To: design team
Subject: kick-off, add-on boost gauge

Owners of turbocharged cars want to watch boost without running a pressure hose into the cabin. We will sell them a round electronic gauge with a needle for intake pressure and a small digital readout for a second value, such as coolant temperature. It is a mid-priced product, at 20,000 a year.

**It must show**
- Intake pressure from -100 to +200 kPa, with the needle settable to 1 kPa.
- Three characters at least 6 mm tall, and a signal when the figure shown is the peak.
- Marks and needle that read by day and are lit at night.

**It must fit**
- Outside diameter 60 ±0.3 mm, the usual size for gauge pods.
- At most 35 mm deep over everything except plugs, and at most 60 g without harness.
- Our stand: a flat tongue 22 mm wide that comes up from below and ends under the gauge's centre. Two M3 screws, 16 mm apart and 20 mm below the centre, enter up to 4.5 mm. Plugs and controls must stay reachable.
- Our harness: a five-way and a three-way plug, 2 mm pitch, at the back. The five-way brings power, the car's data bus and a line for a remote switch, for pods that hide the back. The three-way is for an optional pressure sensor.

**It must stand**
- A 12 V car supply, always live, working from 8 to 18 V.
- -20 to 70 °C in the cabin, with dust and damp kept out of the face.
- A 30 N thumb on the window during cleaning, without touching the needle.
- 30 N on a plug as it is pushed home.
- A 50 g jolt, without the needle losing its place.
- A selector press of less than 3 N.

We are an instrument maker: small mouldings, thin sheet and electronics assembly. Our moulds have no slides. Final assembly is by hand with bench presses, and we have no oven or waiting space for curing adhesives.

# The design

**What the brief fixes**

The 60 mm diameter and 35 mm depth set the package. The loads are small but awkwardly placed: a thumb on the window above a moving needle, a plug pushing the electronics forward, and jolts on a needle held by friction. At 48 g, a 50 g jolt puts 0.048 × 490 = 24 N on the stand's two screws. They sit 20 mm below the centre, so a fore-and-aft jolt also tilts the gauge with about 24 × 20 = 480 N mm.

**Sharing the face between needle and digits**

The scale needs 30 steps of 10 kPa. I run it over 211°, from -125° to +86° clockwise from the top, on a 23.5 mm radius. That gives 2.9 mm per step. A symmetrical 270° scale would be longer, but the needle would swing alongside the window's corners and take the lamp's place. The readout sits in the open sector, 16.9 mm below the axis, behind a 21.5 × 10 mm window. Its digits are 7.2 mm tall. A 3 mm lamp at the right marks the peak.

**Driving the needle**

A geared gauge stepper turns 315° between its own stops, so it covers the scale and can find zero at each start. With 180:1 gearing I expect a third of a degree per step. At 0.70° per kPa that is 0.5 kPa. A direct-drive movement has no gears, but needs current to hold its place. The gears hold the needle when the current is off.

The motor is 9 mm thick and goes behind the board. In front, it would change the depth little, but its body would cover the board round the shaft, where the needle's LEDs must shine. The digits would also sit deeper behind their window.

The stack is then 9.8 mm from bezel crest to dial, 7 to the board, 1.6 of board, 9 of motor, 0.6 of air and 1.5 of case: 29.5 mm. The selector button stands 1.9 mm further out. It is at the back because a front button would need a sealed hole in the window.

**Lighting marks and needle**

An opal polycarbonate cup, 6.5 mm tall, stands on the board over white LEDs and spreads their light. The dial on top is 0.5 mm opal sheet, printed black. V grooves through the print bare the opal, so the marks are white by day and glow at night. Slots cut right through would leave the middle of the dial hanging on the gap in the arc. The deepest groove is 0.28 mm and leaves 0.22 mm of sheet.

The needle is clear polycarbonate, with white foil under the blade for daytime. LEDs round the shaft shine up through 8 mm holes into its hub, where a 45° face turns the light along the blade. Polycarbonate reflects totally beyond asin(1/1.585) = 39°, so the face needs no coating. A black cap hides the hub.

**Fixing the needle to a 1 mm shaft**

The cap's stem has a 0.95 ±0.03 mm bore, which is 0.02 to 0.08 mm tight over 2.8 mm. The nominal strain is 0.05/0.95 = 5%. Clear polycarbonate would be likely to craze at that, so the cap is acetal and the needle presses into the cap instead. The hub is 8.1 mm in an 8.0 mm seat, each ±0.045 mm, so at room temperature it is tight at both limits, by 0.01 mm at least. At 70 °C the acetal seat outgrows the hub by about 8 × 50 × 0.00004 = 0.016 mm, and the loosest pairs could turn slightly in the cap's notch. The hub must be larger, or the limits closer, before release.

In a 50 g jolt the blade's 0.05 g, centred 12 mm out, gives 0.00005 × 490 × 12 = 0.3 N mm. I expect the motor to hold about 4 N mm.

**A window that can take a thumb**

Apart from the cap's stem, needle and cap occupy the space from 1.0 to 5.2 mm above the dial, and the lens starts at 6.2 mm. Supported at 25.6 mm radius, 2 mm acrylic bends 0.55 × 30 × 25.6² / (3000 × 2³) = 0.45 mm under 30 N. At 1.5 mm thick it would bend 1.07 mm and touch the cap.

The lens lies on a black ABS retainer ring, whose flange rests on a ledge in the case. The ring's skirt ends 0.1 mm above the dial, where it limits lift at the edge without clamping it.

**Closing the front without glue or screws**

The case's rim is about 1.5 mm thick, too thin for front screws. Adhesive would need curing time. A 0.4 mm aluminium bezel is therefore pressed down on an EPDM seal and its rear edge is rolled under the case's flange. The seal bridges the joint between lens and case and is squeezed by about a fifth of its 2.3 mm height.

**Holding the works and meeting the stand**

Two 2.2 mm screws from behind pass through posts in the case and through the board into the light guide. Spigots on the guide centre it on the board. Four ribs also support the board's edge from behind. The guide's rim backs it when a plug is pushed in, and the two screws carry that push to the case's posts.

The case is PC-ABS. Its volume is about 10 cm³, so the same walls in aluminium would add 10 × (2.7 - 1.13) = 16 g and break the 60 g limit. Only the motor needs the full depth, so it gets a local bulge. Two bosses level with the bulge carry brass M3 inserts. The tongue's edge passes 2.2 mm from the button, and both sockets lie clear of it.

**Making 20,000 a year**

- Case, light guide, needle, cap, retainer and lens are injection moulded. Their openings run along the pull, so no slides are needed. On all but the cap, a hidden flat keeps the gate mark out of the fits.
- The seal is compression moulded, with its flat base at the parting.
- The dial is die-cut and screen printed. A router then drills the screw holes and engraves the scale, so both share one setting. The smoked readout filter is die-cut from 0.3 mm film.
- The bezel is blanked, drawn, pierced, polished and anodised before it is rolled.
- The board is four-layer FR4 with surface parts on one side and a white mask. A step-down converter makes 5 V from the car's supply, and the controller sleeps when the car does.
- Motor, display, lamp and spacer, switch, sockets, screws and inserts are bought.

**Order of assembly**

1. Press the hot inserts into the case. Solder the leaded parts to the board.
2. Lay filter and dial on the light guide, and drive the two dial screws.
3. Set this face on the board.
4. Press needle into cap, then cap on shaft, with the motor's back on an anvil. A step in the bore stops the cap 1 mm above the dial.
5. Lower the works into the case and drive the two board screws from behind.
6. Add retainer, lens and seal. Press the bezel down and roll its edge.

**Check against the brief**

- Diameter: 60 mm nominal; the ±0.3 mm is to be tested after rolling.
- Depth: met, 31.4 mm over bezel and button.
- Mass: met, 48 g.
- Scale and 1 kPa setting: the marks span the range, and 0.5 kPa per step is to be tested. The engine's own reply is expected to end near +154 kPa, so the rest of the scale needs the optional sensor. Should every gauge be sold with that sensor, at a higher price, or is +154 kPa enough without it?
- Characters: met, three at 7.2 mm.
- Peak signal: lamp provided, its control to be tested.
- Day and night reading: to be tested.
- Stand: met. Inserts are 16 mm apart and 20 mm below centre, in holes 5 mm deep.
- Plugs and remote switch: the board has pin holes, and the back has openings, for a five-pin and a three-pin 2 mm header. The pins stand 0.55 mm off the middle of a header's body, more than the 0.5 mm of play in its opening, so the holes are offset to match. Wiring and harness fit are to be tested.
- Supply, 8 to 18 V: to be tested. Fed straight from the car, the white LEDs would be dim at 8 V, so the 5 V converter feeds them, each through its own resistor. I allow 100 mA for twenty of them, 35 for the motor, 70 for the display, 10 for the lamp and 60 for controller, data bus and optional sensor. That is 275 mA, or 1.4 W, so I choose a 500 mA converter. The supply is always live, so the drain while asleep is still to be worked out.
- Temperature: open. The hub's fit in the cap must be tightened for 70 °C, then the whole gauge tested.
- Dust and damp: missed. Only the front is sealed, and damp can reach the face through the open back. It must be sealed round both sockets, the switch and the two board screws before release, and the model still lacks these seals. The switch and the five-way socket stand less than 1 mm apart, so their places and the seals' shape have to be worked out together, with the selector kept below 3 N.
- Thumb load: met by calculation at room temperature, 0.45 mm against a 1.0 mm gap. Acrylic softens with heat, so a press at 70 °C is to be tested.
- Plug load: to be tested at the five-way socket, near the board's edge.
- Jolt: 0.3 against about 4 N mm at the needle; this and the inserts' hold are to be tested.
- Selector: met, 1.6 N rated.
- No slides, no curing: met.
- Price level: not costed.

**Trade-offs I accept**

- The cap's stem is strained 2 to 9% over its limits and will relax. Slip torque and cracks must be checked after a hot soak. This one stays open: if the cap slips or cracks, its bore and limits must change before release.
- The left dial screw covers the outer half of the -50 kPa mark.
- The dial is located only by its screws and can be screwed to the guide face down; the lamp then blocks the next step.
- The filter's seat has no spare depth.
- The bezel hooks 0.8 mm under the flange, but only 0.3 mm at the gate's flat. It closes without a hard stop, so the press must control the seal's squeeze.

design.py (build123d, millimetres) builds the pieces and their assembly, and ends with product, the parts list, where each made piece names the folder of its shop programs. Its other words: bodies: what moves as one, the first standing still; joins: how the copies of a body hold; joints: a tree, each at 0 in the pose drawn; holds_by: the pair that keeps a setting, or hand, or load; order: each copy with the way it comes from, and how far; show: about six seconds of the product at work; stands: false if it is held, hung or bolted down; mounted: what a wall, door or bench holds; set: formed after fitting; yearly: how many are made in a year; spec: the ratings, loads, sizes and flows of such a product; tolerances: datums, sizes and fits that matter, by piece.

FILE: design.py
"""Electronic boost gauge with a needle and a three-digit readout.

Each piece is built about the needle's axis, z toward the driver, with the dial's face at z = 0.
"""
from functools import cache
from math import radians, tan

from build123d import *


DRAFT = 1
WALL, THIN_WALL, ROOT_R = 1.5, 1.2, 0.4
GATE_FLAT = 0.5  # on the rims of case, light guide, retainer and lens: the gate's vestige stays inside the rim's circle
PLAY, BACK_PLAY = 0.35, 0.5  # a side, round what stands in the light guide and in the back of the case

# Levels along the axis
DIAL_T, FILTER_T, LENS_T, BOARD_T = 0.5, 0.3, 2, 1.6
RIM_Z, LENS_Z, LEDGE_Z, FLANGE_Z, RETAINER_Z = 7.5, 6.2, 5, 3.5, 0.1
BOARD_FRONT = -7
BOARD_BACK = BOARD_FRONT - BOARD_T
BACK_Z, BULGE_Z = -14.9, -19.7

# Bezel and seal
BEZEL_D, OPENING_D, CREST_D, CREST_R, BEZEL_SLOPE = 60, 51, 55.6, 3, 27
LIP_LAND = 0.3  # flat at the opening, so that the punch meets the sheet square
BEZEL_T, LIP_GAP, CRIMP_D = 0.4, 0.2, 57
SEAL_D, SEAL_W, SEAL_H, SEAL_SQUEEZE, SEAL_SEAT_D = 55.6, 2, 2.3, 0.5, 52.8
SEAL_Z = RIM_Z - SEAL_SQUEEZE / 2

# Case, and what lies in its mouth
CASE_D, FLANGE_D, MOUTH_D, LENS_D = 56.6, 58.8, 55.8, 55.5
STACK_D = 52.6  # dial, light guide and board
POSTS = [(-16.2, 6.8), (15, -15)]  # clear of the scale's light
POST_D, WELL_D, POST_END, SCREW_HOLE_D = 7.2, 4.8, 2.5, 2.4
RIB_R, RIB_T, RIB_START = 23.2, 1, 75
BOSS_D, BOARD_PILOT_D, DIAL_PILOT_D = 5, 1.95, 1.2
SPIGOT_D, SPIGOT_H, SPIGOT_HOLE_D = 3.85, 1.2, 4  # centre the light guide on the board
DIAL_BOSS, DIAL_BOSS_Z = (4.3, 3.4), -5.3
FIXING_PITCH, FIXING_Y, FIXING_D = 16, -20, 8  # bosses on the back, for the two screws of a stand or bracket
FIXINGS = [(-FIXING_PITCH / 2, FIXING_Y), (FIXING_PITCH / 2, FIXING_Y)]
THREAD_D, INSERT_D, INSERT_L = 3, 4, 4  # M3 heat-set inserts

# Dial: -100 to +200 kPa, a tick every 10 kPa; angles run clockwise from the top
SCALE_START, SCALE_SWEEP, SCALE_STEPS, LONG_EVERY = -125, 211, 30, 5
ARC_R, ARC_W = 23.5, 0.4
SHORT_TICK, LONG_TICK = (2, 0.3), (3.2, 0.55)  # length, width
WINDOW, WINDOW_R, WINDOW_AT = (21.5, 10), 1.5, (0, -16.9)
DIAL_SCREW_R = 23.3
DIAL_SCREWS = [(-DIAL_SCREW_R, 0), (DIAL_SCREW_R, 0)]
LAMP_AT, LAMP_D, LAMP_HOLE_D = (21, -6.5), 3, 3.3
LAMP_H, SPACER_D, SPACER_H = 5.2, 4.5, 3.2
LIGHT_HOLE_D, DIAL_HOLE_D = 8, 1.5  # the first lets light up to the needle's hub
FILTER, FILTER_R, FILTER_PLAY = (24.5, 12), 2, 0.15

# Needle and cap
NEEDLE_L, NEEDLE_ROOT, NEEDLE_TAPER = 21.9, 2, 1.2
NEEDLE_Z, NEEDLE_T = 2.4, 1.6
HUB_D, HUB_HOLE_D, HUB_FLAT, PAD_D, PAD_T = 8, 3.2, 0.6, 7, 0.8
MIRROR_Y, MIRROR_W = 1.7, 2.6
CAP_D, CAP_DRAFT = 10.5, 3
CAP_Z, CAP_BEAD, STEM_D, BORE_L, CORE_D = 1, 0.08, 2.7, 3, 0.8
SHAFT_PRESS, HUB_PRESS, LEAD_IN = 0.05, 0.1, 0.2  # two interferences and the bore's chamfer
BORE_LIMIT, HUB_LIMIT = 0.03, 0.045  # plus or minus, on the cap's bore, and on the hub and its seat

# Bought units
MOTOR_D, MOTOR_H, MOTOR_TRAVEL = 31.5, 9, 315  # a gauge stepper of the X27 kind, for the back of a board
MOTOR_OFFSET, MOTOR_TURN = 6, 45  # from the shaft to the middle of its body
PIN_GRID, PEG_PITCH, PEG_D, PEG_H, PEG_HOLE_D = (22, 9), 28, 3, 2, 3.1  # its coil pins and two locating pegs
MOTOR_PLACE = Rot(0, 0, -MOTOR_TURN) * Pos(0, MOTOR_OFFSET)
MOTOR_AT = tuple(MOTOR_PLACE.position)[:2]
MOTOR_PINS = [tuple((MOTOR_PLACE * at).position)[:2] for at in GridLocations(*PIN_GRID, 2, 2)]
MOTOR_PEGS = [tuple((MOTOR_PLACE * at).position)[:2] for at in GridLocations(PEG_PITCH, 0, 2, 1)]
SHAFT_D, SHAFT_TOP, COLLAR_D, COLLAR_HOLE_D = 1, 1.7, 4, 4.2
DISPLAY = (22.5, 10, 6)  # body of a 0.28 inch module
DIGIT_PITCH, DIGIT_W, DIGIT_H, DIGIT_SLANT, BAR_W, BAR_GAP = 7, 3, 6.4, 10, 0.8, 0.2
READING = ("abcdefg", "abcdfg", "deg")  # the bars that are lit: 89 degrees C
SWITCH_AT, SWITCH_W, SWITCH_H, BUTTON_D, BUTTON_H, BUTTON_TRAVEL = (-15, -13.5), 6, 3.5, 3.5, 13, 0.25
SOCKETS = [((-19.8, -3.6), 90, (11.9, 4.5)), ((-13, 16.5), 45, (7.9, 4.5))]  # place, turn, body of 2 mm PH headers, 5 and 3 pins
PIN_D, PIN_HOLE_D, SWITCH_HOLE_D, PIN_L, PIN_PITCH = 0.6, 0.9, 1.1, 3, 2.54
DISPLAY_PINS = [(i * PIN_PITCH, WINDOW_AT[1] + j * PIN_PITCH) for j in (-1.5, 1.5) for i in (-2.5, -1.5, -0.5, 0.5, 1.5, 2.5)]
LAMP_PINS = [(LAMP_AT[0], LAMP_AT[1] + j * PIN_PITCH) for j in (-0.5, 0.5)]
SWITCH_PINS = [(SWITCH_AT[0] + x, SWITCH_AT[1] + y) for x in (-2.25, 2.25) for y in (-3.25, 3.25)]
SOCKET_PITCH, SOCKET_ROW, SOCKET_HOLE_D = 2, -0.55, 0.8  # the row of pins is off the middle of the header's body
SOCKET_PINS = [tuple((Pos(*at) * Rot(0, 0, turn) * Pos(0, SOCKET_ROW) * pin).position)[:2]
               for (at, turn, _), count in zip(SOCKETS, (5, 3)) for pin in GridLocations(SOCKET_PITCH, 0, count, 1)]

UP = (Align.CENTER, Align.CENTER, Align.MIN)
DOWN = (Align.CENTER, Align.CENTER, Align.MAX)


def level(z):
    return Plane.XY.offset(z)


def circles(part, z, d):
    """The part's round edges of about this diameter at this level."""
    return [e for e in part.edges().filter_by(GeomType.CIRCLE) if abs(e.arc_center.Z - z) < 0.01 and abs(2 * e.radius - d) < 0.5]


def gate_flat(d, z):
    """Plane of the drafted flat at the bottom of a rim that is d across at its parting level z; it faces the axis."""
    return Plane((0, GATE_FLAT - d / 2, z), z_dir=(0, 1, tan(radians(DRAFT))))


def bezel_line(rolled=True):
    """The middle of the sheet, from the opening to the rear edge, which is straight until it is rolled."""
    half = BEZEL_T / 2
    lip = LENS_Z + LENS_T + LIP_GAP + half
    crest = lip + ((CREST_D - OPENING_D) / 2 - LIP_LAND) * tan(radians(BEZEL_SLOPE))
    skirt, under = BEZEL_D / 2 - half, FLANGE_Z - half
    front = [(OPENING_D / 2, lip), (OPENING_D / 2 + LIP_LAND, lip), (CREST_D / 2, crest), (skirt, crest)]
    radii = [2.5 * BEZEL_T, CREST_R, 2.5 * BEZEL_T]
    if rolled:
        return FilletPolyline(*front, (skirt, under), (CRIMP_D / 2, under), radius=[*radii, 1.5 * BEZEL_T])
    return FilletPolyline(*front, (skirt, under - (skirt - CRIMP_D / 2) + 0.7 * BEZEL_T), radius=radii)


def make_bezel(rolled=True):
    line = bezel_line(rolled).wire()
    with BuildPart() as bezel:
        with BuildSketch(Plane.XZ):
            trace(line, line_width=BEZEL_T)
        revolve(axis=Axis.Z)
    return bezel.part


def make_seal():
    """Ring with a rounded crown over the joint of lens and case, drawn unsqueezed in the middle of its gap.

    It keeps dust and damp from the front only; the back is open at the sockets and the button.
    """
    with BuildPart() as seal:
        with BuildSketch(Plane.XZ) as section:
            with Locations((SEAL_D / 2, SEAL_Z + SEAL_H / 2)):
                Rectangle(SEAL_W, SEAL_H)
            fillet(section.vertices().group_by(Axis.Y)[-1], 0.9)
        revolve(axis=Axis.Z)
    return seal.part


def make_lens():
    with BuildPart() as lens:
        with BuildSketch(level(RIM_Z)):
            Circle(LENS_D / 2)
        extrude(amount=LENS_Z - RIM_Z, taper=DRAFT)
        with BuildSketch(level(RIM_Z)):  # the step centres the seal
            Circle(SEAL_SEAT_D / 2)
        extrude(amount=LENS_Z + LENS_T - RIM_Z, taper=5)
        fillet(circles(lens, RIM_Z, SEAL_SEAT_D), ROOT_R)
        split(bisect_by=gate_flat(LENS_D, RIM_Z))
    return lens.part


def make_retainer():
    with BuildPart() as ring:
        with BuildSketch(level(LENS_Z)):
            Circle(LENS_D / 2)
        extrude(amount=LEDGE_Z - LENS_Z, taper=DRAFT)
        with BuildSketch(level(RETAINER_Z)):
            Circle(STACK_D / 2 + 0.2)
        extrude(amount=LENS_Z - RETAINER_Z, taper=-DRAFT)
        fillet(circles(ring, LEDGE_Z, STACK_D + 0.4) + circles(ring, LEDGE_Z, LENS_D), ROOT_R)
        with BuildSketch():
            Circle(OPENING_D / 2)
        extrude(amount=LENS_Z, taper=-DRAFT, mode=Mode.SUBTRACT)
        split(bisect_by=gate_flat(LENS_D, LENS_Z))
    return ring.part


@cache
def tick(length, width):
    """The groove of a tick at the top of the dial."""
    with BuildPart() as groove:
        with BuildSketch(Plane.XZ.offset(-ARC_R - ARC_W / 2)):
            Polygon((-width / 2, 0), (0, -width / 2), (width / 2, 0), align=None)
        extrude(amount=length + ARC_W / 2)
    return groove.part


def make_dial():
    """Opal sheet, printed black on its face and, outside the scale, on its back. Two screws hold it on the light guide."""
    with BuildPart() as dial:
        with BuildSketch():
            Circle(STACK_D / 2)
            Circle(LIGHT_HOLE_D / 2, mode=Mode.SUBTRACT)
            with Locations(WINDOW_AT):
                RectangleRounded(*WINDOW, WINDOW_R, mode=Mode.SUBTRACT)
            with Locations(*DIAL_SCREWS):
                Circle(DIAL_HOLE_D / 2, mode=Mode.SUBTRACT)
            with Locations(LAMP_AT):
                Circle(LAMP_HOLE_D / 2, mode=Mode.SUBTRACT)
        extrude(amount=-DIAL_T)
        with BuildSketch(Plane.XZ.rotated((0, 0, 90 - SCALE_START))):  # V grooves bare the opal as white, backlit marks
            Polygon((ARC_R - ARC_W / 2, 0), (ARC_R, -ARC_W / 2), (ARC_R + ARC_W / 2, 0), align=None)
        revolve(axis=-Axis.Z, revolution_arc=SCALE_SWEEP, mode=Mode.SUBTRACT)
        for i in range(SCALE_STEPS + 1):
            with Locations(Rot(0, 0, -SCALE_START - i * SCALE_SWEEP / SCALE_STEPS)):
                add(tick(*(SHORT_TICK if i % LONG_EVERY else LONG_TICK)), mode=Mode.SUBTRACT)
    return dial.part


def make_filter():
    with BuildPart() as film:
        with BuildSketch(level(-DIAL_T)):
            with Locations(WINDOW_AT):
                RectangleRounded(*FILTER, FILTER_R)
        extrude(amount=-FILTER_T)
    return film.part


def make_needle():
    """Points along +y. Clear, with white foil under the blade; LEDs round the shaft shine up into its hub."""
    top = NEEDLE_Z + NEEDLE_T
    with BuildPart() as needle:
        with BuildSketch(level(NEEDLE_Z)) as blade:
            with Locations((0, NEEDLE_L / 2)):
                Trapezoid(NEEDLE_ROOT, NEEDLE_L, 90 - NEEDLE_TAPER)
            fillet(blade.vertices().group_by(Axis.Y)[-1], 0.4)
        extrude(amount=NEEDLE_T)
        fillet(needle.edges().group_by(Axis.Z)[-1], 0.3)
        with Locations((0, 0, NEEDLE_Z)):  # hub, and the pad by which the light enters
            Cylinder((HUB_D + HUB_PRESS) / 2, NEEDLE_T, align=UP)
            Cylinder(PAD_D / 2, PAD_T, align=DOWN)
        split(bisect_by=Plane.ZX.offset(HUB_FLAT - HUB_D / 2))  # flat that keeps the gate's vestige off the cap's seat and bead
        with Locations((0, 0, top)):
            Hole(HUB_HOLE_D / 2)
        with BuildSketch(Plane.YZ):  # 45 degree mirror beside the cap's stem, which turns the light along the blade
            Polygon((0, NEEDLE_Z), (MIRROR_Y, NEEDLE_Z), (MIRROR_Y + NEEDLE_T, top), (0, top), align=None)
        extrude(amount=MIRROR_W / 2, both=True, mode=Mode.SUBTRACT)
    return needle.part


def make_cap():
    """Carries the needle, and hides its light. Acetal, because clear plastics craze when pressed on a shaft."""
    depth = NEEDLE_Z + NEEDLE_T - CAP_Z
    with BuildPart() as cap:
        with BuildSketch(level(CAP_Z)):
            Circle(CAP_D / 2)
        extrude(amount=depth + THIN_WALL, taper=CAP_DRAFT)
        fillet(cap.edges().sort_by(Axis.Z)[-1], 0.4)
        with BuildSketch(Plane.XZ):  # seat for the hub, with a bead that closes under it
            r = HUB_D / 2
            Polygon((0, CAP_Z), (r + 0.1, CAP_Z), (r - CAP_BEAD, NEEDLE_Z - 0.4), (r - CAP_BEAD, NEEDLE_Z - 0.1), (r, NEEDLE_Z),
                    (r, CAP_Z + depth), (0, CAP_Z + depth), align=None)
        revolve(axis=Axis.Z, mode=Mode.SUBTRACT)
        with BuildSketch(level(CAP_Z)):  # notch for the blade
            Rectangle(NEEDLE_ROOT + 0.1, CAP_D, align=(Align.CENTER, Align.MIN))
        extrude(amount=depth, mode=Mode.SUBTRACT)
        with BuildSketch(level(SHAFT_TOP - BORE_L)):  # stem
            Circle(STEM_D / 2)
        extrude(amount=CAP_Z + depth - SHAFT_TOP + BORE_L, taper=-DRAFT / 2)
        fillet(circles(cap, CAP_Z + depth, STEM_D), ROOT_R / 2)
        with Locations((0, 0, SHAFT_TOP)):  # press bore, cored on up to the roof so that the face doesn't sink
            Cylinder((SHAFT_D - SHAFT_PRESS) / 2, BORE_L, align=DOWN, mode=Mode.SUBTRACT)
            Cylinder(CORE_D / 2, CAP_Z + depth - SHAFT_TOP, align=UP, mode=Mode.SUBTRACT)
        chamfer(circles(cap, SHAFT_TOP - BORE_L, SHAFT_D), LEAD_IN)
    return cap.part


def make_guide():
    """Opal cup that spreads the light, and carries the dial and the filter."""
    height = -DIAL_T - BOARD_FRONT
    with BuildPart() as guide:
        with BuildSketch(level(BOARD_FRONT)):
            Circle(STACK_D / 2)
            split(bisect_by=Plane.ZX.offset(GATE_FLAT - STACK_D / 2))
        extrude(amount=height, taper=DRAFT)
        with BuildSketch(level(BOARD_FRONT)):  # the wall stays even behind the gate's flat
            Circle(STACK_D / 2 - THIN_WALL)
            split(bisect_by=Plane.ZX.offset(GATE_FLAT + THIN_WALL - STACK_D / 2))
        extrude(amount=height - WALL, taper=DRAFT, mode=Mode.SUBTRACT)
        with BuildSketch(level(BOARD_FRONT)):  # bosses for the board screws
            with Locations(*POSTS):
                Circle(BOSS_D / 2)
        extrude(amount=height - WALL, taper=-DRAFT)
        fillet(guide.edges().filter_by_position(Axis.Z, -DIAL_T - WALL - 0.1, -DIAL_T - WALL + 0.1), ROOT_R)
        with Locations(*[(*at, BOARD_FRONT) for at in POSTS]):
            Cylinder(SPIGOT_D / 2, SPIGOT_H, align=DOWN)
        with BuildSketch(level(DIAL_BOSS_Z)):  # bosses for the dial screws, joined to the rim
            with PolarLocations(DIAL_SCREW_R - DIAL_BOSS[1] / 2, 2):
                RectangleRounded(*DIAL_BOSS, 1, align=(Align.MIN, Align.CENTER))
        extrude(amount=-DIAL_T - WALL - DIAL_BOSS_Z, taper=-DRAFT)
        with BuildSketch(level(BOARD_FRONT - SPIGOT_H)):
            with Locations(*POSTS):
                Circle(BOARD_PILOT_D / 2)
        extrude(amount=height + SPIGOT_H, taper=DRAFT / 2, mode=Mode.SUBTRACT)
        with BuildSketch(level(-DIAL_T)):
            with Locations(*DIAL_SCREWS):
                Circle(DIAL_PILOT_D / 2)
            Circle(LIGHT_HOLE_D / 2)
            with Locations(LAMP_AT):
                Circle(LAMP_D / 2 + PLAY)
            with Locations(WINDOW_AT):
                RectangleRounded(DISPLAY[0] + 2 * PLAY, DISPLAY[1] + 2 * PLAY, 0.5)
        extrude(amount=-height, mode=Mode.SUBTRACT)
        with BuildSketch(level(-DIAL_T)):  # seat in which the dial shuts the filter
            with Locations(WINDOW_AT):
                RectangleRounded(FILTER[0] + 2 * FILTER_PLAY, FILTER[1] + 2 * FILTER_PLAY, FILTER_R + FILTER_PLAY)
        extrude(amount=-FILTER_T, mode=Mode.SUBTRACT)
    return guide.part


def make_case():
    bulge_r = MOTOR_D / 2 + 0.6
    floor = BACK_Z + WALL
    with BuildPart() as case:
        with BuildSketch(level(RIM_Z)):
            Circle(FLANGE_D / 2)
        extrude(amount=FLANGE_Z - RIM_Z, taper=DRAFT)
        fillet(case.edges().sort_by(Axis.Z)[0], BEZEL_T)
        with BuildSketch(level(FLANGE_Z)):
            Circle(CASE_D / 2)
        extrude(amount=BACK_Z - FLANGE_Z, taper=DRAFT)
        fillet(case.edges().sort_by(Axis.Z)[0], 2)
        with BuildSketch(level(BACK_Z)):  # bulge over the motor
            with Locations(MOTOR_AT):
                Circle(bulge_r + WALL)
        extrude(amount=BULGE_Z - BACK_Z, taper=DRAFT)
        fillet(case.edges().sort_by(Axis.Z)[0], 2)
        with BuildSketch(level(BULGE_Z)):  # fixing bosses, level with the bulge
            with Locations(*FIXINGS):
                Circle(FIXING_D / 2)
        extrude(amount=BACK_Z - BULGE_Z, taper=-DRAFT)
        with Locations(*[(*at, BULGE_Z) for at in FIXINGS]):
            Cylinder(INSERT_D / 2, INSERT_L + 1, align=UP, mode=Mode.SUBTRACT)
        with BuildPart(mode=Mode.SUBTRACT) as hollow:
            with BuildSketch(level(LEDGE_Z)):
                Circle(CASE_D / 2 - WALL)
            extrude(amount=floor - LEDGE_Z, taper=DRAFT)
            fillet(hollow.edges().sort_by(Axis.Z)[0], 0.6)
            with BuildSketch(level(floor)):
                with Locations(MOTOR_AT):
                    Circle(bulge_r)
            extrude(amount=BULGE_Z - BACK_Z, taper=DRAFT)
            fillet(hollow.edges().sort_by(Axis.Z)[0], 0.6)
            with BuildSketch(level(LEDGE_Z)):
                Circle(MOUTH_D / 2)
            extrude(amount=RIM_Z - LEDGE_Z, taper=-DRAFT)
        with BuildSketch(level(BOARD_BACK)):  # the board lies on two posts and four ribs
            with Locations(*POSTS):
                Circle(POST_D / 2)
        extrude(amount=floor - BOARD_BACK, taper=-DRAFT)
        for z, d in ((LEDGE_Z, MOUTH_D), (FLANGE_Z, CASE_D), (floor, POST_D), (BACK_Z, FIXING_D), (BACK_Z, 2 * (bulge_r + WALL))):
            fillet(circles(case, z, d), ROOT_R)
        with BuildSketch(level(BOARD_BACK)):
            with PolarLocations(RIB_R, 4, RIB_START):
                Rectangle(CASE_D / 2 - THIN_WALL - RIB_R, RIB_T, align=(Align.MIN, Align.CENTER))
        extrude(amount=floor - BOARD_BACK, taper=-DRAFT)
        with BuildSketch(level(BOARD_BACK - POST_END)):  # wells for the screw heads
            with Locations(*POSTS):
                Circle(WELL_D / 2)
        extrude(amount=BACK_Z - BOARD_BACK + POST_END, taper=-DRAFT, mode=Mode.SUBTRACT)
        with BuildSketch(level(BOARD_BACK)):
            with Locations(*POSTS):
                Circle(SCREW_HOLE_D / 2)
            with Locations(SWITCH_AT):
                Circle(BUTTON_D / 2 + BACK_PLAY)
            for at, turn, (length, width) in SOCKETS:
                with Locations(at):
                    RectangleRounded(length + 2 * BACK_PLAY, width + 2 * BACK_PLAY, BACK_PLAY, rotation=turn)
        extrude(amount=BACK_Z - BOARD_BACK, mode=Mode.SUBTRACT)
        split(bisect_by=gate_flat(FLANGE_D, RIM_Z))
    return case.part


def make_board():
    """The bare board, back at z = 0."""
    with BuildPart() as board:
        with BuildSketch():
            Circle(STACK_D / 2)
            Circle(COLLAR_HOLE_D / 2, mode=Mode.SUBTRACT)
            with Locations(*POSTS):
                Circle(SPIGOT_HOLE_D / 2, mode=Mode.SUBTRACT)
            with Locations(*MOTOR_PEGS):
                Circle(PEG_HOLE_D / 2, mode=Mode.SUBTRACT)
            with Locations(*MOTOR_PINS, *DISPLAY_PINS, *LAMP_PINS):
                Circle(PIN_HOLE_D / 2, mode=Mode.SUBTRACT)
            with Locations(*SWITCH_PINS):
                Circle(SWITCH_HOLE_D / 2, mode=Mode.SUBTRACT)
            with Locations(*SOCKET_PINS):
                Circle(SOCKET_HOLE_D / 2, mode=Mode.SUBTRACT)
        extrude(amount=BOARD_T)
    return board.part

def make_motor():
    with BuildPart() as motor:
        with Locations((*MOTOR_AT, BOARD_BACK)):
            Cylinder(MOTOR_D / 2, MOTOR_H, align=DOWN)
        with BuildSketch(level(BOARD_BACK)):
            Circle(COLLAR_D / 2)
            with Locations(*MOTOR_PINS):
                Circle(PIN_D / 2)
        extrude(amount=PIN_L)
        with Locations(*[(*at, BOARD_BACK) for at in MOTOR_PEGS]):
            Cylinder(PEG_D / 2, PEG_H, align=UP)
        with Locations((0, 0, BOARD_BACK + PIN_L)):
            Hole(SHAFT_D / 2 + 0.02, MOTOR_H)
    return motor.part


def make_shaft():
    with BuildPart() as shaft:
        with Locations((0, 0, SHAFT_TOP)):
            Cylinder(SHAFT_D / 2, SHAFT_TOP - (BOARD_BACK + PIN_L - MOTOR_H), align=DOWN)
    return shaft.part

def bars(digits):
    """The named bars of each slanted seven-segment digit, on the display's face."""
    w, h, slant = DIGIT_W / 2, DIGIT_H / 2, tan(radians(DIGIT_SLANT))
    ends = {"a": [(-w, h), (w, h)], "b": [(w, h), (w, 0)], "c": [(w, 0), (w, -h)], "d": [(-w, -h), (w, -h)],
            "e": [(-w, 0), (-w, -h)], "f": [(-w, h), (-w, 0)], "g": [(-w, 0), (w, 0)]}
    with BuildSketch(level(BOARD_FRONT + DISPLAY[2])) as face:
        for i, names in enumerate(digits):
            for name in names:
                a, b = map(Vector, ends[name])
                along = (b - a).normalized()
                a, b, point = a + along * BAR_GAP / 2, b - along * BAR_GAP / 2, along * BAR_W / 2
                side = point.rotate(Axis.Z, 90)
                corners = [a, a + point - side, b - point - side, b, b - point + side, a + point + side]
                with Locations((WINDOW_AT[0] + (i - 1) * DIGIT_PITCH, WINDOW_AT[1])):
                    Polygon(*[(p.X + slant * p.Y, p.Y) for p in corners], align=None)
    return face.sketch


def make_display():
    windows = bars(["abcdefg"] * 3)
    with BuildPart() as display:
        with Locations((*WINDOW_AT, BOARD_FRONT)):
            Box(*DISPLAY, align=UP)
        with Locations(*[(*at, BOARD_FRONT) for at in DISPLAY_PINS]):
            Cylinder(PIN_D / 2, PIN_L, align=DOWN)
        extrude(windows, amount=-0.5, mode=Mode.SUBTRACT)
    return display.part


def make_segments():
    """The display's lit bars."""
    return extrude(bars(READING), amount=-0.5)


def make_lamp():
    with BuildPart() as lamp:
        with Locations((*LAMP_AT, BOARD_FRONT + SPACER_H)):
            Cylinder(LAMP_D / 2, LAMP_H, align=UP)
            Cylinder(1.9, 1, align=UP)
        fillet(lamp.edges().sort_by(Axis.Z)[-1], 1.4)
        with Locations(*[(*at, BOARD_FRONT + SPACER_H) for at in LAMP_PINS]):
            Cylinder(PIN_D / 2, SPACER_H + PIN_L, align=DOWN)
    return lamp.part


def make_spacer():
    with BuildPart() as spacer:  # sets the lamp's height and keeps it upright
        with BuildSketch(level(BOARD_FRONT)):
            with Locations(LAMP_AT):
                Circle(SPACER_D / 2)
            with Locations(*LAMP_PINS):
                Circle(PIN_HOLE_D / 2, mode=Mode.SUBTRACT)
        extrude(amount=SPACER_H)
    return spacer.part


def make_switch():
    with BuildPart() as switch:
        with Locations((*SWITCH_AT, BOARD_BACK)):
            Box(SWITCH_W, SWITCH_W, SWITCH_H, align=DOWN)
        with Locations(*[(*at, BOARD_BACK - 1.5) for at in SWITCH_PINS]):
            Cylinder(PIN_D / 2, PIN_L + 1.5, align=UP)
        with Locations((*SWITCH_AT, BOARD_BACK - 1)):
            Cylinder(BUTTON_D / 2 + 0.05, SWITCH_H, align=DOWN, mode=Mode.SUBTRACT)
    return switch.part


def make_button():
    with BuildPart() as button:
        with Locations((*SWITCH_AT, BOARD_BACK - BUTTON_H)):
            Cylinder(BUTTON_D / 2, BUTTON_H - 1 - BUTTON_TRAVEL, align=UP)
        fillet(button.edges().sort_by(Axis.Z)[0], 0.4)
    return button.part


def make_screw(d, length):
    """Cross-recessed pan-head screw for plastics."""
    with BuildPart() as screw:
        Cylinder(0.96 * d, 0.83 * d, align=UP)
        fillet(screw.edges().sort_by(Axis.Z)[-1], 0.35 * d)
        Cylinder(d / 2, length - 0.8 * d, align=DOWN)
        with Locations((0, 0, -length)):
            Cone(0.1 * d, d / 2, 0.8 * d, align=UP)
        for plane in (Plane.XZ, Plane.YZ):
            with BuildSketch(plane):
                Polygon((-0.65 * d, d), (-0.2 * d, 0.2 * d), (0.2 * d, 0.2 * d), (0.65 * d, d), align=None)
            extrude(amount=0.13 * d, both=True, mode=Mode.SUBTRACT)
    return screw.part


def make_insert():
    with BuildPart() as insert:
        Cylinder(INSERT_D / 2, INSERT_L, align=DOWN)
        Hole(THREAD_D / 2)
    return insert.part


AXIS_Z = BEZEL_D / 2
GAUGE = Location((0, 0, AXIS_Z), (90, 0, 0))
PARKED = GAUGE * Rot(0, 0, -SCALE_START)

if __name__ == "__main__":
    dial_screw, board_screw = make_screw(1.4, 5), make_screw(2.2, 9.5)
    assembly = Compound(children=[
        GAUGE * make_case(),  # Case-1
        *[GAUGE * Location((*at, BULGE_Z), (180, 0, 0)) * make_insert() for at in FIXINGS],  # Fixing insert
        GAUGE * Pos(0, 0, BOARD_BACK) * make_board(),  # Circuit board-1
        GAUGE * make_motor(),  # Stepper motor-1
        GAUGE * make_shaft(),  # Motor shaft-1
        GAUGE * make_display(),  # LED display-1
        GAUGE * make_segments(),  # LED segments-1
        GAUGE * make_lamp(),  # Peak lamp-1
        GAUGE * make_spacer(),  # Lamp spacer-1
        GAUGE * make_switch(),  # Mode switch-1
        GAUGE * make_button(),  # Mode button-1
        GAUGE * make_guide(),  # Light guide-1
        *[GAUGE * Location((*at, BOARD_BACK - POST_END), (180, 0, 0)) * board_screw for at in POSTS],  # Board screw
        GAUGE * make_filter(),  # Display filter-1
        GAUGE * make_dial(),  # Dial-1
        *[GAUGE * Pos(*at) * dial_screw for at in DIAL_SCREWS],  # Dial screw
        PARKED * make_needle(),  # Needle-1
        PARKED * make_cap(),  # Hub cap-1
        GAUGE * make_retainer(),  # Retainer ring-1
        GAUGE * make_lens(),  # Lens-1
        GAUGE * make_seal(),  # Seal-1
        GAUGE * make_bezel(),  # Bezel-1
    ])

FRONT, REAR = [0, -1, 0], [0, 1, 0]
MOTOR = "geared gauge stepper motor 31.5 x 9, 5 V, 290 ohm, 180:1, 315 degrees between inner stops, pins on 22 x 9, two pegs 28 apart"
READOUT = "three-digit seven-segment LED display 0.28 inch, red, common cathode"
SWITCH = "tactile switch 6 x 6 x 13, 1.6 N, 12 V 50 mA"

product = {
    "name": "Electronic boost gauge with needle and digital readout",
    "yearly": 20000,
    "pieces": {
        "Case": {"folder": "case", "material": "PC-ABS", "finish": "#1c1c1e plastic"},
        "Circuit board": {"folder": "board", "material": "FR4", "finish": "white plastic"},
        "Light guide": {"folder": "light_guide", "material": "PC", "finish": "opal white plastic"},
        "Display filter": {"folder": "filter", "material": "PC", "finish": "smoked clear"},
        "Dial": {"folder": "dial", "material": "PC", "finish": "#19191a paint", "inside": "opal white plastic"},  # printed before it is engraved
        "Needle": {"folder": "needle", "material": "PC", "finish": "white plastic"},
        "Hub cap": {"folder": "hub_cap", "material": "acetal (POM)", "finish": "#29292a plastic"},
        "Retainer ring": {"folder": "retainer", "material": "ABS", "finish": "black plastic"},
        "Lens": {"folder": "lens", "material": "acrylic", "finish": "clear"},
        "Seal": {"folder": "seal", "material": "rubber EPDM", "finish": "black rubber"},
        "Bezel": {"folder": "bezel", "material": "aluminium 5052-H32", "finish": "#3c3f44 anodised aluminium", "set": True},
        "Stepper motor": {"bought": MOTOR, "finish": "white plastic", "grams": 7},
        "Motor shaft": {"bought": MOTOR, "finish": "steel", "material": "stainless steel 304"},
        "LED display": {"bought": READOUT, "finish": "black plastic", "grams": 2},
        "LED segments": {"bought": READOUT, "finish": "#ff0a0a LED", "grams": 0.1},
        "Peak lamp": {"bought": "3 mm LED, red, smoked dome, 2 V 10 mA", "finish": "#38383a plastic", "grams": 0.2},
        "Lamp spacer": {"bought": "nylon LED spacer 4.5 x 3.2", "finish": "black plastic", "grams": 0.05},
        "Mode switch": {"bought": SWITCH, "finish": "black plastic", "grams": 0.3},
        "Mode button": {"bought": SWITCH, "finish": "black plastic", "grams": 0.1},
        "Board screw": {"bought": "TAPPING 2.2x9.5", "finish": "zinc steel"},
        "Dial screw": {"bought": "TAPPING 1.4x5", "finish": "blackened steel"},
        "Fixing insert": {"bought": "INSERT M3x4"},
    },
    "bodies": {"gauge": ["Case-1"], "pointer": ["Motor shaft-1", "Needle-1", "Hub cap-1"], "button": ["Mode button-1"]},
    "joins": [
        *[[part, "Circuit board-1", "solder"] for part in ("Stepper motor-1", "LED display-1", "Peak lamp-1", "Mode switch-1")],
        *[[f"Fixing insert-{i}", "Case-1", "press"] for i in (1, 2)],  # pressed in hot
        ["Hub cap-1", "Motor shaft-1", "press"],
        ["Hub cap-1", "Needle-1", "press"],  # and a bead that closes under the hub
        ["Bezel-1", "Case-1", "crimp"],  # the rear edge is rolled under the flange
    ],
    "joints": [
        {"name": "needle", "type": "hinge", "on": "gauge", "moves": "pointer", "at": [0, 0, AXIS_Z], "axis": REAR,
         "range": [0, MOTOR_TRAVEL], "holds_by": ["Motor shaft-1", "Stepper motor-1"]},  # the motor's own gears and stops
        {"name": "mode", "type": "slide", "on": "gauge", "moves": "button", "at": [SWITCH_AT[0], -BOARD_BACK, AXIS_Z + SWITCH_AT[1]],
         "axis": FRONT, "range": [0, BUTTON_TRAVEL]},
    ],
    "order": [
        {"put": ["Case-1"]},
        {"put": ["Fixing insert-1", "Fixing insert-2"], "from": REAR, "travel": 10},
        {"group": "face", "steps": [
            {"put": ["Light guide-1"]},
            {"put": ["Display filter-1"], "from": FRONT, "travel": 5},
            {"put": ["Dial-1"], "from": FRONT, "travel": 5},
            {"put": ["Dial screw-1", "Dial screw-2"], "from": FRONT, "travel": 10}]},
        {"group": "pointer", "steps": [{"put": ["Needle-1"]}, {"put": ["Hub cap-1"], "from": FRONT, "travel": 10}]},
        {"group": "works", "steps": [
            {"put": ["Circuit board-1"]},
            {"put": ["LED display-1", "LED segments-1"], "from": FRONT, "travel": 10},
            {"put": ["Lamp spacer-1"], "from": FRONT, "travel": 10},
            {"put": ["Peak lamp-1"], "from": FRONT, "travel": 15},
            {"put": ["Stepper motor-1", "Motor shaft-1"], "from": REAR, "travel": 15},
            {"put": ["Mode switch-1", "Mode button-1"], "from": REAR, "travel": 15},
            {"put": ["@face"], "from": FRONT, "travel": 15},
            {"put": ["@pointer"], "from": FRONT, "travel": 10}]},  # pressed to a stop, with the motor's back on an anvil
        {"put": ["@works"], "from": FRONT, "travel": 35},
        {"put": ["Board screw-1", "Board screw-2"], "from": REAR, "travel": 20},
        {"put": ["Retainer ring-1"], "from": FRONT, "travel": 15},
        {"put": ["Lens-1"], "from": FRONT, "travel": 10},
        {"put": ["Seal-1"], "from": FRONT, "travel": 10},
        {"put": ["Bezel-1"], "from": FRONT, "travel": 15},
    ],
    "show": [
        {"light": True, "seconds": 0.5},
        {"move": {"needle": SCALE_SWEEP}, "seconds": 1.5},
        {"move": {"needle": SCALE_SWEEP / 10}, "seconds": 1},
        {"move": {"needle": SCALE_SWEEP * 0.8}, "seconds": 1.2},
        {"move": {"mode": BUTTON_TRAVEL}, "seconds": 0.3},
        {"move": {"mode": 0}, "seconds": 0.3},
        {"move": {"needle": 0}, "seconds": 1.2},
    ],
    "tolerances": {  # the two press fits that carry the needle stay tight at both limits
        "Hub cap": {"features": [{"at": [(SHAFT_D - SHAFT_PRESS) / 2, 0, SHAFT_TOP - BORE_L / 2], "size": [-BORE_LIMIT, BORE_LIMIT]},
                                 {"at": [HUB_D / 2, 0, NEEDLE_Z + NEEDLE_T / 2], "size": [-HUB_LIMIT, HUB_LIMIT]}]},
        "Needle": {"features": [{"at": [(HUB_D + HUB_PRESS) / 2, 0, NEEDLE_Z + NEEDLE_T / 2], "size": [-HUB_LIMIT, HUB_LIMIT]}]},
    },
    "stands": False,
    "mounted": ["Fixing insert-1", "Fixing insert-2"],  # screwed to the tongue of a dashboard stand, which leaves button and sockets free
    "spec": {"volts": 12, "watts": 2, "size": [BEZEL_D, 31.4, BEZEL_D], "grams": 48,  # watts: an upper rating; it takes about 1.6 with everything lit
             "mates": [["Fixing insert-1", "M3"], ["Fixing insert-2", "M3"], ["Case-1", f"holes {FIXING_PITCH}"]]},
}
